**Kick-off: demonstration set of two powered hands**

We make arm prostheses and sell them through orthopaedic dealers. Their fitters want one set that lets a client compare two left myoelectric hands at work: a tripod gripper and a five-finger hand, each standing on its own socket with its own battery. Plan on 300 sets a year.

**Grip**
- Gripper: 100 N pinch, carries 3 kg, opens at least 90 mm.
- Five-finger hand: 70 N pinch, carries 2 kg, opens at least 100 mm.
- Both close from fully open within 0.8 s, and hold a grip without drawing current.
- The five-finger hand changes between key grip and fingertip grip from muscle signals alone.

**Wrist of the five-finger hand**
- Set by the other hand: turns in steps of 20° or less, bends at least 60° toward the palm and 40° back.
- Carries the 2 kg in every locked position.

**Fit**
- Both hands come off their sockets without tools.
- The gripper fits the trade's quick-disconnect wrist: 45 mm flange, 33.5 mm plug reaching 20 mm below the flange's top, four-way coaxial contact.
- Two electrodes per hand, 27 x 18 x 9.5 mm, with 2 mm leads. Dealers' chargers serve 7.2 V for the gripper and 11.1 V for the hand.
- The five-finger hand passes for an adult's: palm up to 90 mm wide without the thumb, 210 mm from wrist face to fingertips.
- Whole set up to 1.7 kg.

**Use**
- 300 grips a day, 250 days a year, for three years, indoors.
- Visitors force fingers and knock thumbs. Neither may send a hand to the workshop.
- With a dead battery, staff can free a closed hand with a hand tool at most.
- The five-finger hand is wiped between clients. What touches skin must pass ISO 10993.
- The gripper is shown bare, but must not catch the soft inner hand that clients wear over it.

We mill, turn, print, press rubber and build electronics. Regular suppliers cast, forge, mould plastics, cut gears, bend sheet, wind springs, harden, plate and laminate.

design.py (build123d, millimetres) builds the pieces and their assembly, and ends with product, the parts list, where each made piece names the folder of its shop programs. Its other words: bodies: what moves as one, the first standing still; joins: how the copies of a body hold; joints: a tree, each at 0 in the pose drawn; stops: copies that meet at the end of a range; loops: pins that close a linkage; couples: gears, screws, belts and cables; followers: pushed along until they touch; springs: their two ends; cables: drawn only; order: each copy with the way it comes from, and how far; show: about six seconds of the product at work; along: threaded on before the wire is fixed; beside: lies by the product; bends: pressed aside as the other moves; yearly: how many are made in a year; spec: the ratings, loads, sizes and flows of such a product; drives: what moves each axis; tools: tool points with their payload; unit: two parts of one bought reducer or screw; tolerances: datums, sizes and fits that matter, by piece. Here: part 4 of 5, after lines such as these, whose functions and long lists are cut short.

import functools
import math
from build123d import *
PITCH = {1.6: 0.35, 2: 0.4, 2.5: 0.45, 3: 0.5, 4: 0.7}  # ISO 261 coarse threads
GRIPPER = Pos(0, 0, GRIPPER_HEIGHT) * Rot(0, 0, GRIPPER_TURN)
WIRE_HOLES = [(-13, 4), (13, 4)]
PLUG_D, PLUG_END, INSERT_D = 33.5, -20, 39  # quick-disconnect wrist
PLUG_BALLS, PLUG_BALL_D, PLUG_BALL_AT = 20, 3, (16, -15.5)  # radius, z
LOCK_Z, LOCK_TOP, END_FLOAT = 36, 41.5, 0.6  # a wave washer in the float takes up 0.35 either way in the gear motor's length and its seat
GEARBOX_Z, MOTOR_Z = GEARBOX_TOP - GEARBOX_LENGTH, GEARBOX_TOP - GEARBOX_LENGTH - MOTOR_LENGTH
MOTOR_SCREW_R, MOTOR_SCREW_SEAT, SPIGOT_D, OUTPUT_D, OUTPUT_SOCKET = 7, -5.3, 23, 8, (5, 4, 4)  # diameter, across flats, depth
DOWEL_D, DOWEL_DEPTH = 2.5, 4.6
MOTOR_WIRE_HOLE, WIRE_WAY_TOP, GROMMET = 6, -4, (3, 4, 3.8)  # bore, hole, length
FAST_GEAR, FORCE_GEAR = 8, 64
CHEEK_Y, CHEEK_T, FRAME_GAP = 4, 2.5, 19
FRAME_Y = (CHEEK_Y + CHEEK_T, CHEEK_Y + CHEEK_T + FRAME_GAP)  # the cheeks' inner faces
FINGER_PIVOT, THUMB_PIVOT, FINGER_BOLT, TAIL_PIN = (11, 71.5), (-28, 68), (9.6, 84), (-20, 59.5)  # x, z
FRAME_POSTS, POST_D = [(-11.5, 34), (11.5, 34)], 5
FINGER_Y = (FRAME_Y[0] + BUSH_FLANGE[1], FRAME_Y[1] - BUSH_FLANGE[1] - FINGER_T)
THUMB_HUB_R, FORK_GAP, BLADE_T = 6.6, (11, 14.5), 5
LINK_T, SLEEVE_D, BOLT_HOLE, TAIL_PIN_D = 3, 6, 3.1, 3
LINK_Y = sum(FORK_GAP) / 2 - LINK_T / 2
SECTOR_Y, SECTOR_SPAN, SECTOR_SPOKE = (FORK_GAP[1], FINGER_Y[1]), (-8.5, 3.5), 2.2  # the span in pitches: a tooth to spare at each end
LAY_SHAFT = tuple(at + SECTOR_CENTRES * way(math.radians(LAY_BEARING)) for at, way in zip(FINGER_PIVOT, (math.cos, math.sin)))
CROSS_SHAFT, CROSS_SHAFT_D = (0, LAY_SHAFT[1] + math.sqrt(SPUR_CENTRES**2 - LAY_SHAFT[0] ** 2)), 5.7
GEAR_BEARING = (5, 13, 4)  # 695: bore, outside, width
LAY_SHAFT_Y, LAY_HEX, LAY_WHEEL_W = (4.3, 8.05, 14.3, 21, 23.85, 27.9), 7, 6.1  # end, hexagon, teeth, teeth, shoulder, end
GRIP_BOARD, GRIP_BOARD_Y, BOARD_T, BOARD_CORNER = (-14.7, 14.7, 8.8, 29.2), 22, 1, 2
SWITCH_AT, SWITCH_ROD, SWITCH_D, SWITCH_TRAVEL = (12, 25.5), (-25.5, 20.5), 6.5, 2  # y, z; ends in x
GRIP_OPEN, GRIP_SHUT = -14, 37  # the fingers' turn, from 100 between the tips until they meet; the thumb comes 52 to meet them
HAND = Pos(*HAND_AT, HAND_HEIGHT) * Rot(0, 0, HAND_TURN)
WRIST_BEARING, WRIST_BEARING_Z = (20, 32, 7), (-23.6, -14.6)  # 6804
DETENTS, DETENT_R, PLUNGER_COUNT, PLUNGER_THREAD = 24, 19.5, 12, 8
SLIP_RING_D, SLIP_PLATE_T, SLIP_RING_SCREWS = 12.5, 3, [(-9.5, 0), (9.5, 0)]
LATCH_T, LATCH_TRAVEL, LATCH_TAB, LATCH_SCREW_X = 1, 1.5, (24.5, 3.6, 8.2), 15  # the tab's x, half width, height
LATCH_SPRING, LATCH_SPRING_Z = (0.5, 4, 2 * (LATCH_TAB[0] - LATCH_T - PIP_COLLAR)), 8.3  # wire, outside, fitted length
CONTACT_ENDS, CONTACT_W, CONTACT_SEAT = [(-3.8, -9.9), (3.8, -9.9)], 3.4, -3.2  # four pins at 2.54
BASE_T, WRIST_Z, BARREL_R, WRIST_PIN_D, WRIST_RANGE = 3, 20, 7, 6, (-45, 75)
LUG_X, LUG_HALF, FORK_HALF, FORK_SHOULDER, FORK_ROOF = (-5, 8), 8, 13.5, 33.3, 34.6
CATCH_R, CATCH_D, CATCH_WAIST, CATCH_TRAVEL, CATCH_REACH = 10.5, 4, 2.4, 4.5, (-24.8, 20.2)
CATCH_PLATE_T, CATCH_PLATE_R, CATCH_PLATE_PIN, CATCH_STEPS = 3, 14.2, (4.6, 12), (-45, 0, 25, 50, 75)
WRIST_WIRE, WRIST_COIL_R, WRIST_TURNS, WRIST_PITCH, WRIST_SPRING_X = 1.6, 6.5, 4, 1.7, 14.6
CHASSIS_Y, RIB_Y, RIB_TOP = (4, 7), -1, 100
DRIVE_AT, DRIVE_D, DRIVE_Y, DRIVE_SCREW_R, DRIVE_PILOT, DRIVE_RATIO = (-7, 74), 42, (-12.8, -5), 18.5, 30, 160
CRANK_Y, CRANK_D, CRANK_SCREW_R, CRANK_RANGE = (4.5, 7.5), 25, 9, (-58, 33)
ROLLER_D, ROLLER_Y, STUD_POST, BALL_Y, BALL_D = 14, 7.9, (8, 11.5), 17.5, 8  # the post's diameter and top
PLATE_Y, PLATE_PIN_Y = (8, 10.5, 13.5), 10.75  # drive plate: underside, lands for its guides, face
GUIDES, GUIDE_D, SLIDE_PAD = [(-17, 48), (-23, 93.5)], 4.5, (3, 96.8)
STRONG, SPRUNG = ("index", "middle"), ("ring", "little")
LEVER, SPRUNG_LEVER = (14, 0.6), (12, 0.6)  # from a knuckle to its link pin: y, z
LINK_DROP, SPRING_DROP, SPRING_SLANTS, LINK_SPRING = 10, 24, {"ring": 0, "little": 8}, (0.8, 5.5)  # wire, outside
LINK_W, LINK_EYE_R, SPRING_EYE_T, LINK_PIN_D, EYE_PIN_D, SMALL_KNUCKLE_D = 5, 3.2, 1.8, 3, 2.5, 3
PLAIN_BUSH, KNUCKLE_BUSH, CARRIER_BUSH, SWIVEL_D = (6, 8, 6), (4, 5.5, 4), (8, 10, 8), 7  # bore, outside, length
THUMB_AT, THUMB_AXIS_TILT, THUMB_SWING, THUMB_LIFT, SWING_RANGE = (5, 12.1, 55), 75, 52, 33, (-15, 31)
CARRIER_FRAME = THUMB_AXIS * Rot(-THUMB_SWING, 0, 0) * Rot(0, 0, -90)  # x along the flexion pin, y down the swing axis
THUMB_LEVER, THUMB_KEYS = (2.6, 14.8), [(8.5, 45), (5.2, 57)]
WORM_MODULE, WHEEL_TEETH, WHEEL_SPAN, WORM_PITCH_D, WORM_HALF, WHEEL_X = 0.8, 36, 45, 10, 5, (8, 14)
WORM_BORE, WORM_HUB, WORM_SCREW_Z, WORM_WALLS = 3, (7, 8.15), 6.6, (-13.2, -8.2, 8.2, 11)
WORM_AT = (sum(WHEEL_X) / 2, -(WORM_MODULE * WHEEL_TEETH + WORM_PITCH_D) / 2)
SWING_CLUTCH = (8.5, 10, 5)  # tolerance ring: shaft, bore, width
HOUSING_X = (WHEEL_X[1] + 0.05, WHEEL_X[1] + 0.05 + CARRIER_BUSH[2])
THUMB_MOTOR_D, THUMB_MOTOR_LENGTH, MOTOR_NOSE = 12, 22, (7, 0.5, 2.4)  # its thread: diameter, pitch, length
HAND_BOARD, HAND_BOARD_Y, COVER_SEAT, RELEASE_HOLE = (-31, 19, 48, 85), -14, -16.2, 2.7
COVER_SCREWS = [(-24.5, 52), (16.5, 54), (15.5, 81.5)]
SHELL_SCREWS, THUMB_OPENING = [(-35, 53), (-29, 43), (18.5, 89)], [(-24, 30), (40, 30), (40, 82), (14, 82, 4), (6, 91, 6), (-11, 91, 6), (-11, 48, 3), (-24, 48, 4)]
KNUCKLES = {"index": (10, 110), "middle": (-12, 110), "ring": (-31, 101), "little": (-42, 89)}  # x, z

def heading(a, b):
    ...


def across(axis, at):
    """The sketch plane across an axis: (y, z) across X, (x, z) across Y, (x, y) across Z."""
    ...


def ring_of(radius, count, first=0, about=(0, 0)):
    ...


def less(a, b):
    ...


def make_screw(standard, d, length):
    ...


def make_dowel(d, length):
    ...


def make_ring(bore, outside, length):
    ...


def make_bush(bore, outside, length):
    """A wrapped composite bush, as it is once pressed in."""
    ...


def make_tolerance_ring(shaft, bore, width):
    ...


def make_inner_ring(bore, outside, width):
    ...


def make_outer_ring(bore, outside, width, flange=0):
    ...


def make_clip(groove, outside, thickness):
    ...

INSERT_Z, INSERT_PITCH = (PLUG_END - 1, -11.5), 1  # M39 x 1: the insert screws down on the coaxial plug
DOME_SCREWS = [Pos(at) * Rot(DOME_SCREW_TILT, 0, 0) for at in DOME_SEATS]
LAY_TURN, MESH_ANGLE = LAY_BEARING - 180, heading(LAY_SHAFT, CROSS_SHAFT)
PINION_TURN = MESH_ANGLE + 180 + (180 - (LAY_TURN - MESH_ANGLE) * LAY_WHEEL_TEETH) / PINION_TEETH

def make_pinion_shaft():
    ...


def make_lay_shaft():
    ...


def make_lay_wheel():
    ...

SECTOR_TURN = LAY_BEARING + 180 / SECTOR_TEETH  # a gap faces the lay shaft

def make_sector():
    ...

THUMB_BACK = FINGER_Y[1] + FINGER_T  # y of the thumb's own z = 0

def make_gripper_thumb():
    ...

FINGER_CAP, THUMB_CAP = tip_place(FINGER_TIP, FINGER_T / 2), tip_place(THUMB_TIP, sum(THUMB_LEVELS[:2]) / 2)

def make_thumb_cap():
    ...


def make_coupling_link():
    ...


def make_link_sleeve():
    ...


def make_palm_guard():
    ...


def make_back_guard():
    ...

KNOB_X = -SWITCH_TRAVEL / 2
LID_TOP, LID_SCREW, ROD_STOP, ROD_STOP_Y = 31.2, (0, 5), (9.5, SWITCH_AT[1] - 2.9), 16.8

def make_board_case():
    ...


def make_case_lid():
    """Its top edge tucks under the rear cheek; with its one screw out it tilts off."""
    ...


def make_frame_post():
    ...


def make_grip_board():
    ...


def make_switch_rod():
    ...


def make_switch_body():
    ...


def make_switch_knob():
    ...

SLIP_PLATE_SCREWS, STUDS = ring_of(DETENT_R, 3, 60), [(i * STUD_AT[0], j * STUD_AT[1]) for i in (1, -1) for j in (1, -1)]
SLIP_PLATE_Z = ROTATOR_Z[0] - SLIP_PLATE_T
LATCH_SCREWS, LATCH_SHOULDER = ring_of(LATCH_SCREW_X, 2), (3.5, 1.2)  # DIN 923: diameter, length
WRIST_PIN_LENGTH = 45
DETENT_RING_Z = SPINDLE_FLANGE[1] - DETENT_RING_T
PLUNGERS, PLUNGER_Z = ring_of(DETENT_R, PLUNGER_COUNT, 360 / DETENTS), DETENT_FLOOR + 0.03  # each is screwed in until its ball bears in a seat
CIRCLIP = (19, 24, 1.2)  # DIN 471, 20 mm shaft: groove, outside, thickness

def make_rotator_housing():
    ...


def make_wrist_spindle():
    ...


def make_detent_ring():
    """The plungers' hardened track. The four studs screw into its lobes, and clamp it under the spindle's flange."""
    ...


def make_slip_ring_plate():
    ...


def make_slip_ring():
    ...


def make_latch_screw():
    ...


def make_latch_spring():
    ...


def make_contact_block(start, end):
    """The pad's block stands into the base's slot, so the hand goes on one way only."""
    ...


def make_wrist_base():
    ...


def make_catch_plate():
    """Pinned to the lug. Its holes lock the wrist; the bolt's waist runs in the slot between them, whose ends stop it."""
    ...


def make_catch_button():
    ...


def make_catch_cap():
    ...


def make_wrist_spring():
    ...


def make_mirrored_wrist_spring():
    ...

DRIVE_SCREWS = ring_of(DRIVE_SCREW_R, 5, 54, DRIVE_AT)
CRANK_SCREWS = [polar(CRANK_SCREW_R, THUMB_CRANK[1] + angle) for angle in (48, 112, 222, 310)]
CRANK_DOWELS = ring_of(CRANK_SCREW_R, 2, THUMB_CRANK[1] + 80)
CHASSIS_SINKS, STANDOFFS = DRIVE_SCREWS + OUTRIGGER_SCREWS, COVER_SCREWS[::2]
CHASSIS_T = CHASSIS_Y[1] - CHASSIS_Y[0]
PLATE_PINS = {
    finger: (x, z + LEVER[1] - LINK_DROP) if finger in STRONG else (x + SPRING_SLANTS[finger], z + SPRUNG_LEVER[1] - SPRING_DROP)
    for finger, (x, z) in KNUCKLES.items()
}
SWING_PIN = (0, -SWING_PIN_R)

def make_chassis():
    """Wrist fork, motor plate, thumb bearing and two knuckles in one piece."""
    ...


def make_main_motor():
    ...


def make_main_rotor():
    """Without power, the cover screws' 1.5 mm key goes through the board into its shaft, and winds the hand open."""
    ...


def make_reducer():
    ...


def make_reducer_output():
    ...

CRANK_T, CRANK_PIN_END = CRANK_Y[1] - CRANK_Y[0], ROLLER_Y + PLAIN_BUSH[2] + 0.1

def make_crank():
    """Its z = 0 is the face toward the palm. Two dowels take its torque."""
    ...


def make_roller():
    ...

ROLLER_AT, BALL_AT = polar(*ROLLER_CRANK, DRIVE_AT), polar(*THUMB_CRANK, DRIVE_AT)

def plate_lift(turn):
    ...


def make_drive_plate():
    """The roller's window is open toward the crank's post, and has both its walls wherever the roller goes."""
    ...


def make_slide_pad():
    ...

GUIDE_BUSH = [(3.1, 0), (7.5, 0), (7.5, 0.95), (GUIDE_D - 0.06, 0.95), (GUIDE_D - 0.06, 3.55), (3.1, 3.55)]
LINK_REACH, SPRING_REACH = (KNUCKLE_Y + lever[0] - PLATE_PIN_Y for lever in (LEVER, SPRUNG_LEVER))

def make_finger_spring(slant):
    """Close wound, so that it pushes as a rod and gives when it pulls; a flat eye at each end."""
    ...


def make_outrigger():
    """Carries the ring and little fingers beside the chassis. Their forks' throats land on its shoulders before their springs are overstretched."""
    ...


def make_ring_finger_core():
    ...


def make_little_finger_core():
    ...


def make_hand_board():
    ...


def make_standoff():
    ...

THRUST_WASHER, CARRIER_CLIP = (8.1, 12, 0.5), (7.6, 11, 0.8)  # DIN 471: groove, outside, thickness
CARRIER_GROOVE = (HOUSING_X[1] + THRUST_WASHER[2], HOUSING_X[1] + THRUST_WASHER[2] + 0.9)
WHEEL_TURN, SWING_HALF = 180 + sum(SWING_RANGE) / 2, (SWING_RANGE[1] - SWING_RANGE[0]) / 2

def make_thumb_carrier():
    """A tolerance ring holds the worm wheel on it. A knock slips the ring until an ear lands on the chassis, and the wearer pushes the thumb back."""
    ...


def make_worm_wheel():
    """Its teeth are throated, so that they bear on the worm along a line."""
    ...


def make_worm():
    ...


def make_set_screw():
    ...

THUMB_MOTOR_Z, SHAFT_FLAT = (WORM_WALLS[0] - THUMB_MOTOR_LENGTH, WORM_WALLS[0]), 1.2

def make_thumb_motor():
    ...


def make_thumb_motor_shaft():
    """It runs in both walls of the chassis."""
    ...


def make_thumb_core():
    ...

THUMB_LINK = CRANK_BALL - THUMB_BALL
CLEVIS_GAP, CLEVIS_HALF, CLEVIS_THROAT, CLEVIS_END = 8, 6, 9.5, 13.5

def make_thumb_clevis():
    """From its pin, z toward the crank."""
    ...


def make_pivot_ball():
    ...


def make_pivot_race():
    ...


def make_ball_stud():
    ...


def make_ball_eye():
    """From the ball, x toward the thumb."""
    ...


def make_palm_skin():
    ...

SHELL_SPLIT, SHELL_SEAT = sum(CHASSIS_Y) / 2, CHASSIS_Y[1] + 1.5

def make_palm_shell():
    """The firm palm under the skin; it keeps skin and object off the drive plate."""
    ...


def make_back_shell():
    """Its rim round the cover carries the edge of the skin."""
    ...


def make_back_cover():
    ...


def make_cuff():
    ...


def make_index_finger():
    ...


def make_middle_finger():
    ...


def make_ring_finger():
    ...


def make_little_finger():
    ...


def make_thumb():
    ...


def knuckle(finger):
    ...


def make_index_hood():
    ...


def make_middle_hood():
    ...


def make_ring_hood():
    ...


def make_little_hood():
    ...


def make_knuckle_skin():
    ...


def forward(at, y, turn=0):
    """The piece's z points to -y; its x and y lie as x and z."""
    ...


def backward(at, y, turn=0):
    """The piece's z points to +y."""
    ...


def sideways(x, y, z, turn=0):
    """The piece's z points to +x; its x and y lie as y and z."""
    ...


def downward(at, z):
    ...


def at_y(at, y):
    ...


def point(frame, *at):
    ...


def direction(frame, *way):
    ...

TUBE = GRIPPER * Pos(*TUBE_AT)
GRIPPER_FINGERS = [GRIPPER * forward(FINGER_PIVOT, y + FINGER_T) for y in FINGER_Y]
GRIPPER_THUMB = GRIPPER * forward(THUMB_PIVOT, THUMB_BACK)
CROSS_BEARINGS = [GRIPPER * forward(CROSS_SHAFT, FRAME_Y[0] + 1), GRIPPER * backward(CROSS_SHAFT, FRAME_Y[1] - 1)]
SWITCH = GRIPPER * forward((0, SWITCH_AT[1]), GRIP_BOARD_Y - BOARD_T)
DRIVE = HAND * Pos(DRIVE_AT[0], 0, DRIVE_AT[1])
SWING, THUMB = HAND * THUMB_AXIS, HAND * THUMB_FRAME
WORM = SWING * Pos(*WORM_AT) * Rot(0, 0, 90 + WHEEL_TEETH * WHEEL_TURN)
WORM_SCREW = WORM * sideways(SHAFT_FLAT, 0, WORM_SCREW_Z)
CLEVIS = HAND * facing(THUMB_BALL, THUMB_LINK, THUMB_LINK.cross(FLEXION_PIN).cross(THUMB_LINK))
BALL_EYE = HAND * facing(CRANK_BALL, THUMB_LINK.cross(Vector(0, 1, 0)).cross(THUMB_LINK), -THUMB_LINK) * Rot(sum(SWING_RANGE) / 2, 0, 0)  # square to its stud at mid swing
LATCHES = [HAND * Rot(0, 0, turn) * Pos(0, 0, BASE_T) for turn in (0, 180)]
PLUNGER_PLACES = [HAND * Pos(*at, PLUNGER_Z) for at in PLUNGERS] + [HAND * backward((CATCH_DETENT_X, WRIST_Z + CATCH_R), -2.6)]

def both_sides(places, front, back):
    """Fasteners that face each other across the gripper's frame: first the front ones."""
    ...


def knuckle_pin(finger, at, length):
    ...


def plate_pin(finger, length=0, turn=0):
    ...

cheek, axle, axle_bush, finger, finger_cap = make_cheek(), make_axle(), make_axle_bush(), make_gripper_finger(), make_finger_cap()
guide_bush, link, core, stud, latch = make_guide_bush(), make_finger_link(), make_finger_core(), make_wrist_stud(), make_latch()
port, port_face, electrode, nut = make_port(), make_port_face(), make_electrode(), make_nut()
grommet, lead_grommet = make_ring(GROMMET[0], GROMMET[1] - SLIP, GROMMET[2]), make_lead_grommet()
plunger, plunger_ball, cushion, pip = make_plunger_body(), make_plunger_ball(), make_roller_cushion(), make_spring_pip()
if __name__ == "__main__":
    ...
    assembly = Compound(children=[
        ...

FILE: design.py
        *[place * make_inner_ring(*GEAR_BEARING) for place in CROSS_BEARINGS],  # Cheek bearing inner
        *[place * make_outer_ring(*GEAR_BEARING, 1) for place in CROSS_BEARINGS],  # Cheek bearing outer
        GRIPPER * backward(CROSS_SHAFT, 0, PINION_TURN) * make_pinion_shaft(),  # Pinion shaft-1
        *[GRIPPER * backward(LAY_SHAFT, y) * make_bush(*KNUCKLE_BUSH) for y in (CHEEK_Y, FRAME_Y[1] + CHEEK_T - KNUCKLE_BUSH[2])],  # Lay bush
        GRIPPER * backward(LAY_SHAFT, 0, LAY_TURN) * make_lay_shaft(),  # Lay shaft-1
        GRIPPER * forward(LAY_SHAFT, LAY_SHAFT_Y[2], LAY_TURN) * make_lay_wheel(),  # Lay wheel-1
        *[GRIPPER * forward(at, sum(FRAME_Y) / 2) * axle for at in (FINGER_PIVOT, THUMB_PIVOT)],  # Axle
        *[place * Rot(0, 0, 85 - 55 * k) * make_screw("ISO1580", 3, 6) for k, place in enumerate(both_sides([FINGER_PIVOT, THUMB_PIVOT], CHEEK_Y, FRAME_Y[1] + CHEEK_T))],  # Axle screw
        *[place * axle_bush for place in both_sides([FINGER_PIVOT, THUMB_PIVOT], THUMB_BACK, FINGER_Y[0])],  # Axle bush
        *[GRIPPER * forward(at, FRAME_Y[1]) * make_frame_post() for at in FRAME_POSTS],  # Frame post
        *[place * make_screw("ISO1207", 2.5, 8) for place in both_sides(FRAME_POSTS, CHEEK_Y, FRAME_Y[1] + CHEEK_T)],  # Post screw
        *[place * finger for place in GRIPPER_FINGERS],  # Gripper finger
        *[place * FINGER_CAP * finger_cap for place in GRIPPER_FINGERS],  # Finger cap
        GRIPPER * forward(FINGER_PIVOT, SECTOR_Y[1], SECTOR_TURN) * make_sector(),  # Sector-1
        GRIPPER * forward(FINGER_BOLT, FORK_GAP[1]) * make_link_sleeve(),  # Link sleeve-1
        GRIPPER * backward(FINGER_BOLT, THUMB_BACK) * make_screw("ISO4762", 3, 22),  # Finger bolt-1
        GRIPPER * forward(FINGER_BOLT, FINGER_Y[0], 10) * nut,  # Nut-1
        GRIPPER_THUMB * make_gripper_thumb(),  # Gripper thumb-1
        GRIPPER_THUMB * THUMB_CAP * make_thumb_cap(),  # Thumb cap-1
        GRIPPER * backward(TAIL_PIN, FINGER_Y[0] + 0.3) * make_dowel(TAIL_PIN_D, 10),  # Pivot pin-1
        GRIPPER * forward(TAIL_PIN, LINK_Y + LINK_T, heading(TAIL_PIN, FINGER_BOLT)) * make_coupling_link(),  # Coupling link-1
        GRIPPER * forward((0, 0), LINK_Y + LINK_T) * make_palm_guard(),  # Palm guard-1
        GRIPPER * forward((0, 0), LINK_Y + LINK_T) * make_back_guard(),  # Back guard-1
        GRIPPER * make_board_case(),  # Board case-1
        GRIPPER * make_case_lid(),  # Case lid-1
        GRIPPER * forward((0, 0), GRIP_BOARD_Y) * make_grip_board(),  # Gripper board-1
        SWITCH * make_switch_body(),  # Power switch-1
        SWITCH * Pos(KNOB_X, 0) * make_switch_knob(),  # Power switch slider-1
        GRIPPER * sideways(0, *SWITCH_AT) * make_switch_rod(),  # Switch rod-1
        GRIPPER * forward(ROD_STOP, ROD_STOP_Y) * make_dowel(DOWEL_D, 10),  # Rod stop pin-1
        GRIPPER * backward(LID_SCREW, FRAME_Y[1] - 0.1) * make_screw("TAPPING", 2.2, 6.5),  # Lid screw-1
        *[GRIPPER * Pos(*at, WIRE_WAY_TOP) * grommet for at in WIRE_HOLES],  # Wire grommet
        HAND * make_rotator_housing(),  # Rotator housing-1
        *[HAND * Pos(0, 0, z) * make_inner_ring(*WRIST_BEARING) for z in WRIST_BEARING_Z],  # Wrist bearing inner
        *[HAND * Pos(0, 0, z) * make_outer_ring(*WRIST_BEARING) for z in WRIST_BEARING_Z],  # Wrist bearing outer
        HAND * Pos(0, 0, WRIST_BEARING_Z[0] + WRIST_BEARING[2]) * make_ring(20.1, 23.5, 2),  # Bearing spacer-1
        *[place * plunger for place in PLUNGER_PLACES],  # Ball plunger body
        *[place * plunger_ball for place in PLUNGER_PLACES],  # Ball plunger ball
        HAND * make_wrist_spindle(),  # Wrist spindle-1
        HAND * Pos(0, 0, DETENT_RING_Z) * make_detent_ring(),  # Detent ring-1
        HAND * Pos(0, 0, WRIST_BEARING_Z[0] - CIRCLIP[2] - 0.05) * make_clip(*CIRCLIP),  # Spindle circlip-1
        HAND * Pos(0, 0, SLIP_PLATE_Z) * make_slip_ring_plate(),  # Slip ring plate-1
        HAND * Pos(0, 0, SLIP_PLATE_Z) * make_slip_ring(),  # Slip ring-1
        HAND * Pos(0, 0, SLIP_PLATE_Z + 4.1) * make_ring(3, 5.45, 23.2),  # Slip ring rotor-1
        *[HAND * downward(at, SLIP_PLATE_Z) * make_screw("ISO4762", 2.5, 6) for at in SLIP_PLATE_SCREWS],  # Cap screw
        *[HAND * downward(at, SLIP_PLATE_Z - 2) * make_screw("ISO4762", 2.5, 5) for at in SLIP_RING_SCREWS],  # Slip ring screw
        *[HAND * Pos(*at) * stud for at in STUDS],  # Wrist stud
        HAND * make_contact_block(CONTACT_SEAT, 0),  # Wrist contact pads-1
        HAND * make_wrist_base(),  # Wrist base-1
        HAND * make_contact_block(0.05, BASE_T - 0.1),  # Wrist contact pins-1
        *[place * latch for place in LATCHES],  # Wrist latch
        *[place * Pos(LATCH_TAB[0] - LATCH_T, 0, LATCH_SPRING_Z - BASE_T) * Rot(0, -90, 0) * pip for place in LATCHES],  # Spring pip
        *[HAND * Pos(*at, BASE_T) * make_latch_screw() for at in LATCH_SCREWS],  # Latch screw
        HAND * sideways(-LATCH_SPRING[2] / 2, 0, LATCH_SPRING_Z) * make_latch_spring(),  # Latch spring-1
        *[HAND * sideways(x, 0, WRIST_Z) * make_bush(*PLAIN_BUSH) for x in (LUG_X[0], LUG_X[1] - PLAIN_BUSH[2])],  # Plain bush
        HAND * sideways(LUG_X[0] - CATCH_PLATE_T, 0, 0) * make_catch_plate(),  # Catch plate-1
        HAND * sideways(LUG_X[0] - CATCH_PLATE_T + 0.1, *CATCH_PLATE_PIN) * make_dowel(DOWEL_D, 10),  # Dowel-1
        HAND * sideways(-WRIST_PIN_LENGTH / 2, 0, WRIST_Z) * make_dowel(WRIST_PIN_D, WRIST_PIN_LENGTH),  # Wrist pin-1
        HAND * Pos(WRIST_SPRING_X, 0, WRIST_Z) * make_wrist_spring(),  # Wrist spring-1
        HAND * Pos(-WRIST_SPRING_X, 0, WRIST_Z) * make_mirrored_wrist_spring(),  # Mirrored wrist spring-1
        HAND * sideways(0, 0, WRIST_Z + CATCH_R) * make_catch_button(),  # Catch button-1
        HAND * sideways(0, 0, WRIST_Z + CATCH_R) * make_catch_cap(),  # Catch cap-1
        HAND * make_chassis(),  # Chassis-1
        *[HAND * backward(at, CHASSIS_Y[1]) * make_screw("ISO10642", 2.5, 8) for at in CHASSIS_SINKS],  # Sunk screw
        DRIVE * make_main_motor(),  # Main motor-1
        DRIVE * make_main_rotor(),  # Main motor rotor-1
        DRIVE * make_reducer(),  # Reducer-1
        DRIVE * make_reducer_output(),  # Reducer output-1
        DRIVE * forward((0, 0), CRANK_Y[1]) * make_crank(),  # Crank-1
        *[DRIVE * backward(at, CRANK_Y[1]) * make_screw("ISO10642", 2.5, 8) for at in CRANK_SCREWS],  # Sunk screw
        *[DRIVE * forward(at, CRANK_Y[1] - 0.2) * make_dowel(DOWEL_D, 6) for at in CRANK_DOWELS],  # Short pin
        HAND * backward(ROLLER_AT, ROLLER_Y) * make_roller(),  # Roller-1
        HAND * backward(ROLLER_AT, ROLLER_Y) * make_bush(*PLAIN_BUSH),  # Plain bush-3
        HAND * backward(ROLLER_AT, CRANK_PIN_END) * make_ring(3.2, 7, 0.5),  # Roller washer-1
        HAND * backward(ROLLER_AT, CRANK_PIN_END + 0.5) * make_screw("ISO1580", 3, 6),  # Axle screw-5
        HAND * backward(SLIDE_PAD, CHASSIS_Y[1]) * make_slide_pad(),  # Slide pad-1
        HAND * make_drive_plate(),  # Drive plate-1
        *[HAND * backward(at, CHASSIS_Y[1]) * guide_bush for at in GUIDES],  # Guide bush
        *[HAND * backward(at, CHASSIS_Y[1] + GUIDE_BUSH[-1][1]) * make_screw("ISO1580", 3, 6) for at in GUIDES],  # Axle screw
        *[HAND * knuckle(f) * sideways(x, 0, 0) * make_bush(*KNUCKLE_BUSH) for f in STRONG for x in (0, -KNUCKLE_BUSH[2])],  # Knuckle bush
        HAND * make_outrigger(),  # Outrigger-1
        *[plate_pin(f, 0, heading((0, 0), (LINK_REACH, LINK_DROP))) * link for f in STRONG],  # Finger link
        HAND * Pos(*at_y(PLATE_PINS["ring"], PLATE_PIN_Y)) * make_finger_spring(SPRING_SLANTS["ring"]),  # Spring link-1
        HAND * Pos(*at_y(PLATE_PINS["little"], PLATE_PIN_Y)) * make_finger_spring(SPRING_SLANTS["little"]),  # Offset spring link-1
        *[plate_pin(f, 6) * make_dowel(EYE_PIN_D, 6) for f in SPRUNG],  # Short pin
        *[plate_pin(f, 10) * make_dowel(LINK_PIN_D, 10) for f in STRONG],  # Link pin
        *[knuckle_pin(f, LEVER, 10) * make_dowel(LINK_PIN_D, 10) for f in STRONG],  # Link pin
        *[knuckle_pin(f, (0, 0), 12) * make_dowel(KNUCKLE_BUSH[0], 12) for f in STRONG],  # Hinge pin
        *[knuckle_pin(f, SPRUNG_LEVER, 8) * make_dowel(EYE_PIN_D, 8) for f in SPRUNG],  # Eye pin
        *[knuckle_pin(f, (0, 0), 8) * make_dowel(SMALL_KNUCKLE_D, 8) for f in SPRUNG],  # Knuckle pin
        *[HAND * knuckle(f) * core for f in STRONG],  # Finger core
        HAND * knuckle("ring") * make_ring_finger_core(),  # Ring finger core-1
        HAND * knuckle("little") * make_little_finger_core(),  # Little finger core-1
        HAND * knuckle("index") * make_index_finger(),  # Index finger-1
        HAND * knuckle("middle") * make_middle_finger(),  # Middle finger-1
        HAND * knuckle("ring") * make_ring_finger(),  # Ring finger-1
        HAND * knuckle("little") * make_little_finger(),  # Little finger-1
        HAND * knuckle("index") * make_index_hood(),  # Index hood-1
        HAND * knuckle("middle") * make_middle_hood(),  # Middle hood-1
        HAND * knuckle("ring") * make_ring_hood(),  # Ring hood-1
        HAND * knuckle("little") * make_little_hood(),  # Little hood-1
        SWING * sideways(HOUSING_X[0], 0, 0) * make_bush(*CARRIER_BUSH),  # Carrier bush-1
        WORM * make_thumb_motor(),  # Thumb motor-1
        WORM * make_thumb_motor_shaft(),  # Thumb motor shaft-1
        WORM * make_worm(),  # Worm-1
        WORM_SCREW * make_set_screw(),  # Worm set screw-1
        SWING * sideways(WORM_AT[0], 0, 0, WHEEL_TURN) * make_worm_wheel(),  # Worm wheel-1
        SWING * sideways(WHEEL_X[0] + 0.1, 0, 0) * make_tolerance_ring(*SWING_CLUTCH),  # Swing clutch ring-1
        SWING * sideways(HOUSING_X[0] - 4, *SWING_PIN) * make_dowel(DOWEL_D, 10),  # Dowel-2
        HAND * CARRIER_FRAME * backward((0, 0), 0) * make_thumb_carrier(),  # Thumb carrier-1
        SWING * sideways(HOUSING_X[1] + 0.05, 0, 0) * make_ring(*THRUST_WASHER),  # Thrust washer-1
        SWING * sideways(CARRIER_GROOVE[0] + 0.07, 0, 0, 180) * make_clip(*CARRIER_CLIP),  # Carrier clip-1
        THUMB * make_thumb_core(),  # Thumb core-1
        THUMB * make_thumb(),  # Thumb-1
        *[THUMB * sideways(x, 0, 0) * make_bush(*KNUCKLE_BUSH) for x in (0, -KNUCKLE_BUSH[2])],  # Knuckle bush
        THUMB * sideways(-6, 0, 0) * make_dowel(KNUCKLE_BUSH[0], 12),  # Hinge pin-3
        THUMB * sideways(0, *THUMB_LEVER) * make_pivot_race(),  # Swivel race-1
        CLEVIS * sideways(0, 0, 0) * make_pivot_ball(),  # Swivel ball-1
        CLEVIS * sideways(-CLEVIS_HALF, 0, 0) * make_dowel(LINK_PIN_D, 2 * CLEVIS_HALF),  # Clevis pin-1
        CLEVIS * make_thumb_clevis(),  # Thumb clevis-1
        BALL_EYE * make_ball_eye(),  # Ball link eye-1
        HAND * backward(BALL_AT, BALL_Y) * make_ball_stud(),  # Ball link stud-1
        *[HAND * forward(at, CHASSIS_Y[0]) * make_standoff() for at in STANDOFFS],  # Standoff
        HAND * forward((0, 0), HAND_BOARD_Y) * make_hand_board(),  # Hand board-1
        HAND * make_palm_shell(),  # Palm shell-1
        HAND * make_back_shell(),  # Back shell-1
        *[HAND * backward(at, SHELL_SEAT) * make_screw("TAPPING", 2.2, 9.5) for at in SHELL_SCREWS],  # Shell screw
        HAND * make_palm_skin(),  # Palm skin-1
        HAND * make_knuckle_skin(),  # Knuckle skin-1
        HAND * make_cuff(),  # Cuff-1
        HAND * make_back_cover(),  # Back cover-1
        *[HAND * forward(at, COVER_SEAT) * make_screw("ISO4762", 2, 5) for at in COVER_SCREWS],  # Cover screw
    ])
    # fmt: on


# ---- The product
def one(*pieces):
    """Copies by name; a name without a number is the piece's first copy."""
    return [name if name[-1].isdigit() else f"{name}-1" for name in pieces]


def some(piece, first, last):
    return [f"{piece}-{k}" for k in range(first, last + 1)]


def thread(d, start, end, male=False):
    return {"male": male, "d": d, "pitch": PITCH[d], "from": list(start), "to": list(end)}


def tapped(d, places, start, end, axis="Z"):
    return [thread(d, *(across(axis, level).from_local_coords(at) for level in (start, end))) for at in places]


def unit(name, material, finish, grams, threads=None):
    return {"bought": name, "material": material, "finish": finish, "grams": grams} | ({"threads": threads} if threads else {})


def slotted(standard, d, length, grams, finish="stainless steel"):
    return unit(f"slotted screw {standard} M{d} x {length}, thread lock", "stainless steel", finish, grams, [thread(d, (0, 0, 0), (0, 0, -length), True)])


def hinge(name, on, frame, at, axis, limits=None, **more):
    joint = {"name": name, "type": "hinge", "on": on, "moves": name, "at": point(frame, *at), "axis": direction(frame, *axis)}
    return joint | ({"range": list(limits)} if limits else {}) | more


def put(way, *pieces, travel=40, **more):
    return {"put": [name if name[0] == "@" else one(name)[0] for name in pieces]} | ({"from": way, "travel": travel} if way else {}) | more


def group(name, way, *group_steps, travel=60, **more):
    return [{"group": name, "steps": list(group_steps)}, put(way, "@" + name, travel=travel, **more)]


def moulded(core, skin):
    return group(skin.lower(), Z, put(None, core), put(Z, skin))


def pinch(copy, newtons, frame, at, way):
    return {"on": copy, "newtons": newtons, "at": point(frame, *at), "way": direction(frame, *way)}


def cable(d, colour, *runs):
    """Runs are (body, frame, points); the cable heads from each point's neighbour to the next."""
    stops = [(body, Vector(point(frame, *at))) for body, frame, points in runs for at in points]
    legs = [(b[1] - a[1]).normalized() for a, b in zip(stops, stops[1:])]
    ways = [(a + b).normalized() for a, b in zip(legs[:1] + legs, legs + legs[-1:])]
    return {"d": d, "finish": f"{colour} plastic", "through": [[body, list(at), list(way)] for (body, at), way in zip(stops, ways)]}


AL6061, AL7075, BRONZE, ALLOY_STEEL, BEARING_STEEL = "aluminium 6061-T6", "aluminium 7075-T6", "phosphor bronze", "alloy steel 42CrMo4", "bearing steel 100Cr6"
CASE_STEEL = "case-hardening steel 16MnCr5"

GOLD, WHITE, SKIN, BLACK = "#c4841a anodised aluminium", "#ece4e0 paint", "#e9e5e5 plastic", "black plastic"
MADE = {  # material, finish
    "Gripper socket": ("resin", WHITE),
    "Gripper socket floor": ("PA12", "white plastic"),
    "Hand socket": ("resin", WHITE),
    "Hand socket floor": ("PA12", "white plastic"),
    "Lamination ring": (AL6061, "aluminium"),
    "Drive tube": (AL6061, GOLD),
    "Lock ring": (BEARING_STEEL, "steel"),
    "Lock driver": (ALLOY_STEEL, "steel"),
    "Lock shaft": (BEARING_STEEL, "steel"),
    "Gear head": (AL6061, GOLD),
    "Dome": ("PA12", "#96583a paint"),
    "Cheek": (AL7075, GOLD),
    "Pinion shaft": (CASE_STEEL, "blackened steel"),
    "Axle": (ALLOY_STEEL, "blackened steel"),
    "Axle bush": (BRONZE, "bronze"),
    "Gripper finger": (AL7075, GOLD),
    "Finger cap": ("rubber NBR", "#cfc4bc plastic"),
    "Sector": (CASE_STEEL, "blackened steel"),
    "Link sleeve": (BRONZE, "bronze"),
    "Gripper thumb": (AL7075, GOLD),
    "Thumb cap": ("rubber NBR", "#cfc4bc plastic"),
    "Coupling link": (ALLOY_STEEL, "blackened steel"),
    "Palm guard": ("acetal (POM)", BLACK),
    "Back guard": ("acetal (POM)", BLACK),
    "Board case": ("PA12", BLACK),
    "Case lid": ("PA12", BLACK),
    "Gripper board": ("FR4", "green plastic"),
    "Switch rod": ("acetal (POM)", BLACK),
    "Rotator housing": (AL6061, "aluminium"),
    "Wrist spindle": (AL7075, "#2a2320 anodised aluminium"),
    "Slip ring plate": (AL6061, "aluminium"),
    "Wrist base": (AL7075, "aluminium"),
    "Catch plate": (ALLOY_STEEL, "blackened steel"),
    "Wrist spring": ("spring steel", "steel"),
    "Mirrored wrist spring": ("spring steel", "steel"),
    "Catch button": (ALLOY_STEEL, "blackened steel"),
    "Catch cap": (AL6061, "aluminium"),
    "Wrist stud": (ALLOY_STEEL, "blackened steel"),
    "Wrist latch": ("stainless steel 304", "stainless steel"),
    "Latch spring": ("spring steel", "steel"),
    "Chassis": (AL7075, "#8c8a84 anodised aluminium"),
    "Crank": (ALLOY_STEEL, "blackened steel"),
    "Roller": (ALLOY_STEEL, "blackened steel"),
    "Slide pad": (BRONZE, "bronze"),
    "Drive plate": (AL7075, "#d8c39a anodised aluminium"),
    "Guide bush": (BRONZE, "bronze"),
    "Outrigger": (AL7075, "#2a2320 anodised aluminium"),
    "Finger link": (ALLOY_STEEL, "blackened steel"),
    "Finger core": (AL7075, "aluminium"),
    "Ring finger core": (AL7075, "aluminium"),
    "Little finger core": (AL7075, "aluminium"),
    "Index finger": ("silicone", SKIN),
    "Middle finger": ("silicone", SKIN),
    "Ring finger": ("silicone", SKIN),
    "Little finger": ("silicone", SKIN),
    "Worm": (ALLOY_STEEL, "steel"),
    "Worm wheel": (BRONZE, "bronze"),
    "Thumb carrier": (ALLOY_STEEL, "steel"),
    "Thumb core": (AL7075, "aluminium"),
    "Thumb": ("silicone", SKIN),
    "Thumb clevis": (AL7075, "aluminium"),
    "Hand board": ("FR4", "green plastic"),
    "Palm shell": ("PA12", "white plastic"),
    "Back shell": ("PA12", "white plastic"),
    "Palm skin": ("silicone", SKIN),
    "Knuckle skin": ("silicone", SKIN),
    "Cuff": ("silicone", SKIN),
    "Back cover": ("PA12", "#dedade paint"),
    "Lay shaft": (CASE_STEEL, "blackened steel"),
    "Lay wheel": (CASE_STEEL, "blackened steel"),
    "Detent ring": (CASE_STEEL, "blackened steel"),
    "Spring pip": (BRONZE, "bronze"),
    **{f"{finger.title()} hood": ("PA12", "white plastic") for finger in KNUCKLES},
}
COUPLING = "quick-disconnect prosthetic wrist coupling with ball ring, ratchet and coaxial socket"
GRIP_DRIVE = f"coreless DC gear motor 22 mm, made to order, 7.2 V, 1.1 A, 0.018 N m/A, with suppression capacitor and automatic two-speed planetary gearbox {FAST_GEAR}:1 and {FORCE_GEAR}:1, 1 N m"
MAIN_DRIVE = f"flat brushless gear motor 42 mm, made to order, 11.1 V 30 W, 0.0255 N m/A, with Hall encoder, back-drive lock and planetary reducer {DRIVE_RATIO}:1, 70 %, 10 N m"
THUMB_DRIVE = "planetary gear motor 12 mm, 12 V, 540 rpm, 0.02 N m, 0.03 at 0.25 A, with long 3 mm shaft, encoder and suppression capacitor"  # through the worm's 43 %: 0.31 and 0.46 N m
PORT, SLIDE_SWITCH = "magnetic charging port with power button, light and beeper", "slide switch, 2 mm travel, 12 V 0.3 A"
PLUNGER, SLIP_RING = "ball plunger M4 x 9, slot, steel, reinforced spring 12 to 22 N", "capsule slip ring 12.5 mm, 4 ways, 5 A"
SWIVEL, BALL_LINK = "spherical plain bearing 3 x 7, wide ball", "ball link M3 with hardened 8 mm ball stud M4"
INSERT_THREAD = {"male": True, "d": INSERT_D, "pitch": INSERT_PITCH, "from": [0, 0, INSERT_Z[1]], "to": [0, 0, INSERT_Z[0]]}
NOSE_THREAD = {"male": True, "d": MOTOR_NOSE[0], "pitch": MOTOR_NOSE[1], "from": [0, 0, THUMB_MOTOR_Z[1]], "to": [0, 0, THUMB_MOTOR_Z[1] + MOTOR_NOSE[2]]}
BOUGHT = {
    "Gripper battery": unit("lithium-ion battery pack 7.2 V 0.9 Ah, two 14500 cells, cased, with protection board and thermistor", "plastic", "blue plastic", 65),
    "Hand battery": unit("lithium-ion battery pack 11.1 V 1.5 Ah, three 18500 cells, cased, with protection board and thermistor", "plastic", BLACK, 143),
    "Controller": unit("myoelectric control unit, 11.1 V, with load switch, two electrode inputs and serial bus", "plastic", "grey plastic", 14),
    "Charging port": unit(PORT, "plastic", "#4a2418 plastic", 4),
    "Charging port face": unit(PORT, "plastic", "#b06c48 plastic", 1),
    "Electrode": unit("myoelectric electrode 27 x 18 x 9.5 with lead", "plastic", "grey plastic", 4.5),
    "Coaxial plug": unit("coaxial wrist plug, four-way slip ring, 5 A", "plastic", BLACK, 8),
    "Coupling insert": unit(COUPLING, "steel", "blackened steel", 21, [INSERT_THREAD]),
    "Wrist plug": unit(COUPLING, "aluminium", GOLD, 22),
    "Coaxial socket": unit(COUPLING, "plastic", BLACK, 2),
    "Wrist ball race": unit(COUPLING, "hardened steel", "chrome", 5),
    "Wrist ball cage": unit(COUPLING, "plastic", "#d9d5b8 plastic", 1),
    "Wrist ratchet ring": unit(COUPLING, "steel", "blackened steel", 6),
    "Grip motor": unit(GRIP_DRIVE, "steel", "steel", 34, tapped(2.5, ring_of(MOTOR_SCREW_R, 2), MOTOR_Z, MOTOR_Z + 2.8)),
    "Grip motor rotor": unit(GRIP_DRIVE, "steel", "copper", 8),
    "Gearbox": unit(GRIP_DRIVE, "steel", "steel", 20),
    "Gearbox output": unit(GRIP_DRIVE, "hardened steel", "steel", 17),
    "Bevel pinion": unit("bevel gear, module 0.8, 12 teeth, hardened, D bore 4", "hardened steel", "steel", 1.4),
    "Bevel wheel": unit("bevel gear, module 0.8, 20 teeth, hardened, D bore 5", "hardened steel", "steel", 3.5),
    "Lock roller": unit("cylindrical roller 2 x 4, sorted to 0.002", "bearing steel", "steel", 0.1),
    "Roller cushion": unit("silicone sponge strip 1.2 x 4, cut to 4", "silicone", "red plastic", 0.01),
    "Head bearing inner": {"bought": "BEARING 695"},
    "Head bearing outer": {"bought": "BEARING 695"},
    "Cheek bearing inner": unit("flanged ball bearing F695, 5 x 13 x 4", "bearing steel", "steel", 0.8),
    "Cheek bearing outer": unit("flanged ball bearing F695, 5 x 13 x 4", "bearing steel", "steel", 2),
    "Frame post": unit("round spacer 5 x 19, tapped M2.5", "aluminium", "aluminium", 0.8, tapped(2.5, [(0, 0)], 0, FRAME_GAP)),
    "Clutch ring": unit("tolerance ring 18 x 19.5 x 5, torque limiting, 0.8 N m greased", "spring steel", "steel", 0.6) | {"flexible": True},  # 15 N m on the fingers
    "Wave washer": unit("wave spring washer 5.2 x 8 x 0.1, free height 1.4, 6 N at 0.6", "spring steel", "steel", 0.03) | {"flexible": True},
    "Lay bush": unit("wrapped composite bush 4 x 5.5 x 4", "bronze", "bronze", 0.3),
    "Head bush": unit("wrapped composite bush 3 x 4.5 x 3", "bronze", "bronze", 0.2),
    "Power switch": unit(SLIDE_SWITCH, "plastic", "steel", 0.3),
    "Power switch slider": unit(SLIDE_SWITCH, "plastic", BLACK, 0.05),
    "Wrist bearing inner": {"bought": "BEARING 6804"},
    "Wrist bearing outer": {"bought": "BEARING 6804"},
    "Ball plunger body": unit(PLUNGER, "mild steel", "blackened steel", 0.67, [thread(4, (0, 0, -9), (0, 0, 0), True)]),
    "Ball plunger ball": unit(PLUNGER, "hardened steel", "hardened steel", 0.064),
    "Spindle circlip": unit("external circlip DIN 471, 20 x 1.2", "spring steel", "blackened steel", 1.3) | {"flexible": True},
    "Slip ring": unit(SLIP_RING, "plastic", BLACK, 7),
    "Slip ring rotor": unit(SLIP_RING, "plastic", BLACK, 2),
    "Plain bush": unit("wrapped composite bush 6 x 8 x 6", "bronze", "bronze", 1),
    "Knuckle bush": unit("wrapped composite bush 4 x 5.5 x 4", "bronze", "bronze", 0.3),
    "Carrier bush": unit("wrapped composite bush 8 x 10 x 8", "bronze", "bronze", 1.7),
    "Thrust washer": unit("hardened shim ring 8 x 12 x 0.5", "spring steel", "steel", 0.25),
    "Bearing spacer": unit("spacer ring 20 x 23.5 x 2", "steel", "steel", 1.8),
    "Wrist contact pins": unit("spring pin connector, 4 ways at 2.54, 5 A, with leads and plug", "plastic", BLACK, 0.5),
    "Wrist contact pads": unit("target connector for spring pins, 4 ways at 2.54, 5 A", "plastic", BLACK, 0.4),
    "Latch screw": unit("shoulder screw DIN 923 M2.5 x 1.2, thread lock", "stainless steel", "stainless steel", 0.45, [thread(2.5, (0, 0, 0), (0, 0, -2.8), True)]),
    "Main motor": unit(MAIN_DRIVE, "steel", "blackened steel", 38),
    "Main motor rotor": unit(MAIN_DRIVE, "steel", "copper", 36),
    "Reducer": unit(MAIN_DRIVE, "steel", "steel", 55, tapped(2.5, [less(at, DRIVE_AT) for at in DRIVE_SCREWS], CHASSIS_Y[0], CHASSIS_Y[0] - 6, "Y")),
    "Reducer output": unit(MAIN_DRIVE, "hardened steel", "steel", 36, tapped(2.5, CRANK_SCREWS, CRANK_Y[0], CRANK_Y[0] - 6, "Y")),
    "Roller washer": {"bought": "ISO7089 M3"},
    "Spring link": unit("close-wound extension spring 0.8 x 5.5 with flat eyes", "spring steel", "steel", 1.5),
    "Offset spring link": unit("close-wound extension spring 0.8 x 5.5 with offset flat eyes", "spring steel", "steel", 1.6),
    "Thumb motor": unit(THUMB_DRIVE, "steel", BLACK, 13.5, [NOSE_THREAD]),
    "Thumb motor shaft": unit(THUMB_DRIVE, "steel", "steel", 0.7),
    "Swing clutch ring": unit("tolerance ring 8.5 x 10 x 5, torque limiting, 2 N m greased", "spring steel", "steel", 0.25) | {"flexible": True},  # the rated pinch asks 1.05
    "Swivel race": unit(SWIVEL, "bronze", "bronze", 0.4),
    "Swivel ball": unit(SWIVEL, "hardened steel", "steel", 0.5),
    "Ball link eye": unit(BALL_LINK, "steel", "steel", 1.7, [thread(3, *[(THUMB_LINK.length - CLEVIS_END + x, 0, 0) for x in (0, 4)], True)]),
    "Ball link stud": unit(BALL_LINK, "hardened steel", "steel", 2.8, [thread(4, *[(0, 0, STUD_POST[1] - BALL_Y - z) for z in (0, 6)], True)]),
    "Standoff": unit("hexagon standoff M2 x 18, male-female", "brass", "brass", 2, [thread(2, (0, 0, 0), (0, 0, -CHASSIS_T), True), thread(2, (0, 0, 18), (0, 0, 13))]),
    "Wire grommet": unit("rubber sleeve grommet 3 x 4", "rubber CR", "black rubber", 0.03),
    "Lead grommet": unit("rubber strain relief grommet for a 2 mm lead, 3.2 hole", "rubber CR", "white plastic", 0.07),
    "Gripper battery pad": unit("double-sided foam tape 1 mm, 15 x 40", "foam", "grey plastic", 0.2),
    "Hand battery pad": unit("double-sided foam tape 1 mm, 22 x 22", "foam", "grey plastic", 0.2),
    "Floor screw": {"bought": "TAPPING 2.2x6.5"},
    "Lid screw": {"bought": "TAPPING 2.2x6.5"},
    "Shell screw": {"bought": "TAPPING 2.2x9.5"},
    # Every screw and nut in metal takes medium thread lock.
    "Plug screw": {"bought": "ISO4762 M2.5x8"},
    "Cap screw": {"bought": "ISO4762 M2.5x6"},
    "Cheek screw": {"bought": "ISO7380 M2.5x6"},
    "Slip ring screw": {"bought": "ISO4762 M2.5x5"},
    "Motor screw": {"bought": "ISO4762 M2.5x8"},
    "Cover screw": {"bought": "ISO4762 M2x5", "finish": "blackened steel"},
    "Sunk screw": {"bought": "ISO10642 M2.5x8"},
    "Head screw": slotted("ISO1207", 2, 8, 0.3),
    "Dome screw": slotted("ISO1207", 1.6, 6, 0.14, "blackened steel"),
    "Post screw": slotted("ISO1207", 2.5, 8, 0.5),
    "Axle screw": slotted("ISO1580", 3, 6, 0.7),
    "Finger bolt": {"bought": "ISO4762 M3x22"},  # class 12.9: it takes the sector's torque to both fingers in shear
    "Worm set screw": unit("socket set screw ISO 4026 M1.6 x 2, thread lock", "hardened steel", "blackened steel", 0.03, [thread(1.6, (0, 0, 0.35), (0, 0, 2), True)]),
    "Nut": {"bought": "ISO4032 M3"},
    "Rod stop pin": unit("grooved pin ISO 8740, 2.5 x 10", "stainless steel", "stainless steel", 0.38),
    "Short pin": {"bought": "ISO2338 2.5x6"},
    "Eye pin": {"bought": "ISO2338 2.5x8"},
    "Dowel": unit("hardened dowel pin ISO 8734, 2.5 x 10", "hardened steel", "steel", 0.38),
    "Link pin": unit("hardened dowel pin ISO 8734, 3 x 10", "hardened steel", "steel", 0.55),
    "Clevis pin": unit("hardened dowel pin ISO 8734, 3 x 12", "hardened steel", "steel", 0.66),
    "Hinge pin": unit("hardened dowel pin ISO 8734, 4 x 12", "hardened steel", "steel", 1.2),
    "Knuckle pin": {"bought": "ISO2338 3x8"},
    "Pivot pin": unit("hardened dowel pin ISO 8734, 3 x 10", "hardened steel", "steel", 0.55),
    "Stop pin": unit("hardened dowel pin ISO 8734, 4 x 12", "hardened steel", "steel", 1.2),
    "Wrist pin": {"bought": "ISO2338 6x45"},
    "Carrier clip": unit("external circlip DIN 471, 8 x 0.8", "spring steel", "blackened steel", 0.15) | {"flexible": True},
}

CATCH_PLUNGER, CATCH_BALL = (f"Ball plunger {part}-{PLUNGER_COUNT + 1}" for part in ("body", "ball"))
BODIES = {
    "sockets": one("Gripper socket", "Hand socket"),
    "gripper wrist": one("Wrist plug", "Wrist ball race", "Wrist ball cage", "Wrist ratchet ring", "Drive tube", "Grip motor", "Gearbox", "Lock ring")
    + one("Head bearing outer", "Gear head", "Dome", "Palm guard", "Back guard", "Board case", "Case lid", "Gripper board", "Power switch")
    + one("Coaxial socket", "Clutch ring", "Head bush", "Stop pin", "Short pin", "Rod stop pin", "Lid screw", *some("Wire grommet", 1, 2))
    + [f"{piece}-{k}" for piece in ("Motor screw", "Dome screw", "Cheek", "Cheek bearing outer", "Lay bush", "Axle", "Frame post") for k in (1, 2)]
    + [f"{piece}-{k}" for piece in ("Plug screw", "Cheek screw") for k in (1, 2, 3)]
    + [f"{piece}-{k}" for piece in ("Head screw", "Axle screw", "Post screw") for k in (1, 2, 3, 4)],
    "grip": one("Sector", "Link sleeve", "Finger bolt", "Nut", "Axle bush-1", "Axle bush-3", *some("Gripper finger", 1, 2), *some("Finger cap", 1, 2)),
    "gripper thumb": one("Gripper thumb", "Thumb cap", "Pivot pin", "Axle bush-2", "Axle bush-4"),
    "coupling link": one("Coupling link"),
    "lay shaft": one("Lay shaft", "Lay wheel"),
    "pinion": one("Pinion shaft", "Bevel wheel", *some("Cheek bearing inner", 1, 2)),
    "bevel pinion": one("Lock shaft", "Bevel pinion", "Lock driver", "Wave washer", "Gearbox output", "Head bearing inner", *some("Lock roller", 1, 6), *some("Roller cushion", 1, 3)),
    "grip rotor": one("Grip motor rotor"),
    "switch": one("Switch rod", "Power switch slider"),
    "wrist turn": one("Wrist spindle", "Detent ring", "Spindle circlip", "Bearing spacer", "Slip ring rotor", "Wrist contact pads", *some("Wrist bearing inner", 1, 2), *some("Wrist stud", 1, 4)),
    **{f"detent {k}": [f"Ball plunger ball-{k}"] for k, _ in enumerate(PLUNGERS, 1)},
    "hand release": one("Wrist base", "Wrist contact pins", "Latch spring", "Catch plate", "Dowel-1", "Wrist spring", "Mirrored wrist spring", "Cuff")
    + one(*some("Latch screw", 1, 2), *some("Plain bush", 1, 2)),
    **{f"latch {k}": [f"Wrist latch-{k}", f"Spring pip-{k}"] for k in (1, 2)},
    "wrist flexion": one("Chassis", "Wrist pin", CATCH_PLUNGER, "Main motor", "Reducer", "Outrigger", "Slide pad", "Thumb motor", "Carrier bush", "Dowel-2")
    + one("Hand board", "Palm shell", "Back shell", "Palm skin", "Knuckle skin", "Back cover", *some("Cover screw", 1, 3), *some("Shell screw", 1, 3))
    + one(*some("Sunk screw", 1, 7), *some("Knuckle bush", 1, 4), *some("Axle screw", 6, 7), *some("Guide bush", 1, 2), *some("Standoff", 1, 2)),
    "catch": one("Catch button", "Catch cap"),
    "catch detent": [CATCH_BALL],
    "main drive": one("Reducer output", "Crank", "Roller washer", "Axle screw-5", "Ball link stud", *some("Short pin", 2, 3), *some("Sunk screw", 8, 11)),
    "main rotor": one("Main motor rotor"),
    "roller": one("Roller", "Plain bush-3"),
    "drive plate": one("Drive plate", *some("Link pin", 1, 2), *some("Short pin", 4, 5)),
    "index": one("Finger core-1", "Index finger", "Index hood", "Link pin-3", "Hinge pin-1"),
    "middle": one("Finger core-2", "Middle finger", "Middle hood", "Link pin-4", "Hinge pin-2"),
    "ring": one("Ring finger core", "Ring finger", "Ring hood", "Eye pin-1", "Knuckle pin-1"),
    "little": one("Little finger core", "Little finger", "Little hood", "Eye pin-2", "Knuckle pin-2"),
    "index link": ["Finger link-1"],
    "middle link": ["Finger link-2"],
    "ring link": ["Spring link-1"],
    "little link": ["Offset spring link-1"],
    "thumb swing": one("Thumb carrier", "Worm wheel", "Swing clutch ring", "Thrust washer", "Carrier clip", "Hinge pin-3"),
    "worm": one("Worm", "Worm set screw", "Thumb motor shaft"),
    "thumb": one("Thumb core", "Thumb", "Swivel race", *some("Knuckle bush", 5, 6)),
    "thumb link": one("Thumb clevis", "Swivel ball", "Clevis pin", "Ball link eye"),
}

JOINS = {
    "press": {
        "Gear head": ["Head bearing outer", "Head bush", "Stop pin", "Short pin"],
        "Clutch ring": ["Gear head", "Lock ring"],
        "Lock shaft": ["Head bearing inner"],
        "Pinion shaft": ["Bevel wheel", "Cheek bearing inner"],  # the flat takes the wheel's torque
        "Board case": ["Rod stop pin"],  # its three ridges, 2.7 across, bite into the nylon
        "Palm guard": ["Frame post-1"],
        "Back guard": ["Frame post-2"],
        "Cheek-1": ["Cheek bearing outer-1", "Lay bush-1"],
        "Cheek-2": ["Cheek bearing outer-2", "Lay bush-2"],
        "Gripper finger-1": ["Axle bush-3"],
        "Gripper finger-2": ["Axle bush-1"],
        "Gripper thumb": ["Axle bush-2", "Axle bush-4", "Pivot pin-1"],
        "Rotator housing": some("Wrist bearing outer", 1, 2),
        "Wrist spindle": some("Wrist bearing inner", 1, 2),
        **{f"Wrist latch-{k}": [f"Spring pip-{k}"] for k in (1, 2)},
        "Wrist base": ["Dowel-1", *some("Plain bush", 1, 2)],
        "Chassis": ["Wrist pin", "Slide pad", "Carrier bush", "Dowel-2", *some("Knuckle bush", 1, 4)],
        "Crank": some("Short pin", 2, 3),
        "Roller": ["Plain bush-3"],
        "Drive plate": some("Link pin", 1, 2) + some("Short pin", 4, 5),
        "Finger core-1": ["Link pin-3", "Hinge pin-1"],
        "Finger core-2": ["Link pin-4", "Hinge pin-2"],
        "Ring finger core": ["Eye pin-1", "Knuckle pin-1"],
        "Little finger core": ["Eye pin-2", "Knuckle pin-2"],
        "Thumb carrier": ["Hinge pin-3"],
        "Swing clutch ring": ["Thumb carrier", "Worm wheel"],
        "Thumb core": ["Swivel race", *some("Knuckle bush", 5, 6)],
        "Thumb clevis": ["Clevis pin"],
        "Palm skin": ["Back cover"],  # the skin is a glove, stretched round the cover and the digits
    },
    "glue": {
        "Gripper socket": ["Lamination ring", "Charging port-1", *some("Lead grommet", 1, 2)],
        "Hand socket": ["Rotator housing", "Charging port-2", *some("Lead grommet", 3, 4)],
        "Drive tube": some("Wire grommet", 1, 2),
        "Lock shaft": ["Bevel pinion"],  # retaining compound; the flat takes the torque
        "Lay shaft": ["Lay wheel"],  # retaining compound; the hexagon takes the torque
        "Pinion shaft": ["Cheek bearing inner-2"],  # light retaining compound
        "Gripper battery pad": ["Gripper socket floor", "Gripper battery"],
        "Hand battery pad": ["Hand socket floor", "Hand battery"],
        "Hand battery": ["Controller"],  # transfer tape
        "Gripper finger-1": ["Finger cap-1"],
        "Gripper finger-2": ["Finger cap-2"],
        "Gripper thumb": ["Thumb cap"],
        "Catch button": ["Catch cap"],  # retaining compound
        "Wrist spindle": ["Slip ring rotor", "Wrist contact pads"],  # a bead of soft sealant, which lets them be pushed out
        "Wrist base": ["Cuff", "Wrist contact pins"],  # the skins take silicone adhesive
        "Palm skin": ["Knuckle skin"],  # and the cuff's lap, which lies on the other side of the wrist's hinge
        "Index hood": ["Finger core-1"],  # epoxy
        "Middle hood": ["Finger core-2"],
        "Ring hood": ["Ring finger core"],
        "Little hood": ["Little finger core"],
    },
    "overmould": {
        "Index finger": ["Finger core-1"],
        "Middle finger": ["Finger core-2"],
        "Ring finger": ["Ring finger core"],
        "Little finger": ["Little finger core"],
        "Thumb": ["Thumb core"],
    },
    "snap": {"Spindle circlip": ["Wrist spindle"], "Carrier clip": ["Thumb carrier"]},
    "solder": {"Power switch": ["Gripper board"]},
}

X, Y, Z, NEG_X, NEG_Y, NEG_Z = (1, 0, 0), (0, 1, 0), (0, 0, 1), (-1, 0, 0), (0, -1, 0), (0, 0, -1)
FRAME_MID, LINK_MID, PALM = sum(FRAME_Y) / 2, sum(FORK_GAP) / 2, "wrist flexion"


JOINTS = [
    hinge("gripper wrist", "sockets", GRIPPER, (0, 0, PLUG_BALL_AT[1]), Z, holds_by=one("Wrist ball race", "Coupling insert")),
    hinge("grip", "gripper wrist", GRIPPER, at_y(FINGER_PIVOT, FRAME_MID), NEG_Y, (GRIP_OPEN, GRIP_SHUT)),
    hinge("gripper thumb", "gripper wrist", GRIPPER, at_y(THUMB_PIVOT, FRAME_MID), Y),
    hinge("coupling link", "grip", GRIPPER, at_y(FINGER_BOLT, LINK_MID), Y),
    hinge("lay shaft", "gripper wrist", GRIPPER, at_y(LAY_SHAFT, FRAME_MID), NEG_Y),
    hinge("pinion", "gripper wrist", GRIPPER, at_y(CROSS_SHAFT, FRAME_MID), NEG_Y),
    hinge("bevel pinion", "gripper wrist", TUBE, (0, 0, LOCK_TOP + 2), Z),
    hinge("grip rotor", "gripper wrist", TUBE, (0, 0, GEARBOX_Z - 1), Z),
    hinge("switch", "gripper wrist", GRIPPER, (0, *SWITCH_AT), X, (0, SWITCH_TRAVEL), type="slide", holds_by=one("Power switch slider", "Power switch")),
    hinge("wrist turn", "sockets", HAND, (0, 0, WRIST_BEARING_Z[1]), Z, holds_by=one("Ball plunger ball", "Detent ring")),
    *[hinge(f"detent {k}", "sockets", HAND, (*at, PLUNGER_Z), NEG_Z, (0, 0.8), type="slide") for k, at in enumerate(PLUNGERS, 1)],
    hinge("hand release", "wrist turn", HAND, (0, 0, 0), Z, (0, 10), type="slide", comes_out=True, after={f"latch {k}": LATCH_TRAVEL for k in (1, 2)}, holds_by=one("Wrist latch", "Wrist stud")),
    *[hinge(f"latch {k}", "hand release", place, (LATCH_SCREW_X, 0, 0), NEG_X, (0, LATCH_TRAVEL), type="slide") for k, place in enumerate(LATCHES, 1)],
    hinge(PALM, "hand release", HAND, (0, 0, WRIST_Z), NEG_X, WRIST_RANGE, after={"catch": CATCH_TRAVEL}, holds_by=one("Catch button", "Catch plate")),
    hinge("catch", PALM, HAND, (0, 0, WRIST_Z + CATCH_R), X, (0, CATCH_TRAVEL), type="slide", holds_by=one(CATCH_BALL, "Catch button")),
    hinge("catch detent", PALM, PLUNGER_PLACES[-1], (0, 0, 0), NEG_Z, (0, 0.8), type="slide"),
    hinge("main drive", PALM, DRIVE, (0, CHASSIS_Y[0] - 1, 0), NEG_Y, CRANK_RANGE),
    hinge("main rotor", PALM, DRIVE, (0, DRIVE_Y[0] + 2, 0), NEG_Y),
    hinge("roller", "main drive", HAND, at_y(ROLLER_AT, PLATE_Y[0] + 2), Y),
    hinge("drive plate", PALM, HAND, at_y(GUIDES[0], PLATE_Y[0] + 1), Z, (plate_lift(CRANK_RANGE[1]) - 0.02, plate_lift(CRANK_RANGE[0]) + 0.02), type="slide"),
    *[hinge(f, PALM, HAND * knuckle(f), (0, 0, 0), NEG_X) for f in KNUCKLES],
    *[hinge(f"{f} link", "drive plate", HAND, at_y(PLATE_PINS[f], PLATE_PIN_Y), X) for f in KNUCKLES],
    hinge("thumb swing", PALM, SWING, (sum(HOUSING_X) / 2, 0, 0), NEG_X, SWING_RANGE),
    hinge("worm", PALM, WORM, (0, 0, WORM_WALLS[1] - 1), Z),
    hinge("thumb", "thumb swing", THUMB, (0, 0, 0), X),
    hinge("thumb link", "thumb", CLEVIS, (0, 0, 0), X, type="ball"),
]

TO_TUBE, TO_REAR, TO_FINGERS, TO_THUMB = (direction(GRIPPER, *way) for way in (NEG_Y, Y, X, NEG_X))
DORSAL, PALMAR, RADIAL, ULNAR = (direction(HAND, *way) for way in (NEG_Y, Y, X, NEG_X))
# fmt: off
GRIPPER_ORDER = [
    put(None, "Gear head"), put(Z, "Head bush"), put(TO_REAR, "Stop pin"), put(TO_REAR, "Short pin"),
    *group("lock shaft", NEG_Z, put(None, "Lock shaft"), put(Z, "Head bearing inner", "Head bearing outer"), put(Z, "Bevel pinion")),
    # With the head upside down, the rollers and then their cushions drop into the open gaps between shaft and ring.
    put(NEG_Z, "Clutch ring"), put(NEG_Z, "Lock ring"), put(NEG_Z, *some("Lock roller", 1, 6)), put(NEG_Z, *some("Roller cushion", 1, 3)), put(NEG_Z, "Lock driver"),
    put(NEG_Z, "Wave washer"),
    *group("cross shaft", TO_REAR,
           put(None, "Cheek-1"), put(TO_REAR, "Lay bush-1"), put(TO_REAR, "Cheek bearing inner", "Cheek bearing outer"), put(TO_REAR, "Pinion shaft"), put(TO_TUBE, "Bevel wheel")),
    put(TO_REAR, *some("Cheek screw", 1, 3)), put(TO_REAR, *some("Axle", 1, 2), *some("Frame post", 1, 2)),
    put(TO_TUBE, *some("Axle screw", 1, 2), *some("Post screw", 1, 2)),
    *group("front finger", TO_REAR, put(None, "Gripper finger-1"), put(TO_TUBE, "Axle bush-3")),
    *group("linkage", TO_REAR,
           put(None, "Gripper thumb"), put(TO_REAR, "Axle bush-2"), put(TO_TUBE, "Axle bush-4"), put(NEG_Z, "Palm guard"),
           put(TO_FINGERS, "Coupling link"), put(TO_TUBE, "Pivot pin-1"), put(TO_FINGERS, "Board case"), put(TO_FINGERS, "Back guard")),
    *group("lay shaft", TO_REAR, put(None, "Lay shaft"), put(TO_TUBE, "Lay wheel")),
    put(TO_REAR, "Link sleeve"), put(TO_REAR, "Sector"),
    *group("rear finger", TO_REAR, put(None, "Gripper finger-2"), put(TO_REAR, "Axle bush-1")),
    put(TO_REAR, "Finger bolt"), put(TO_TUBE, "Nut-1"), put(TO_THUMB, "Switch rod", travel=60), put(TO_REAR, "Rod stop pin"),
    *group("gripper board", TO_REAR, put(None, "Gripper board"), put(TO_TUBE, "Power switch", "Power switch slider")),
    put(TO_REAR, "Case lid"), put(TO_REAR, "Lid screw"),
    *group("rear cheek", TO_REAR, put(None, "Cheek-2"), put(TO_TUBE, "Lay bush-2"), put(TO_TUBE, "Cheek bearing inner-2", "Cheek bearing outer-2")),
    put(TO_REAR, *some("Axle screw", 3, 4), *some("Post screw", 3, 4)),
    # The leads' bare ends go down through the grommets to the motor and the coaxial socket; their plugs go into the case's side windows last.
    *group("grip drive", NEG_Z,
           put(None, "Drive tube"), put(NEG_Z, *some("Wire grommet", 1, 2)), put(Z, "Grip motor", "Grip motor rotor", "Gearbox", "Gearbox output", travel=50),
           put(NEG_Z, *some("Motor screw", 1, 2))),
    put(Z, *some("Head screw", 1, 4), travel=12), put(Z, "Dome", travel=20), put(direction(GRIPPER * DOME_SCREWS[0], *Z), *some("Dome screw", 1, 2)),
    put(direction(GRIPPER_FINGERS[0] * FINGER_CAP, *Z), *some("Finger cap", 1, 2), travel=15),
    put(direction(GRIPPER_THUMB * THUMB_CAP, *Z), "Thumb cap", travel=15),
    put(NEG_Z, "Wrist plug", "Coaxial socket", "Wrist ball race", "Wrist ball cage", "Wrist ratchet ring", "Coupling insert"), put(NEG_Z, *some("Plug screw", 1, 3)),
]
UP_SWING, DOWN_SWING = direction(SWING, *NEG_X), direction(SWING, *X)
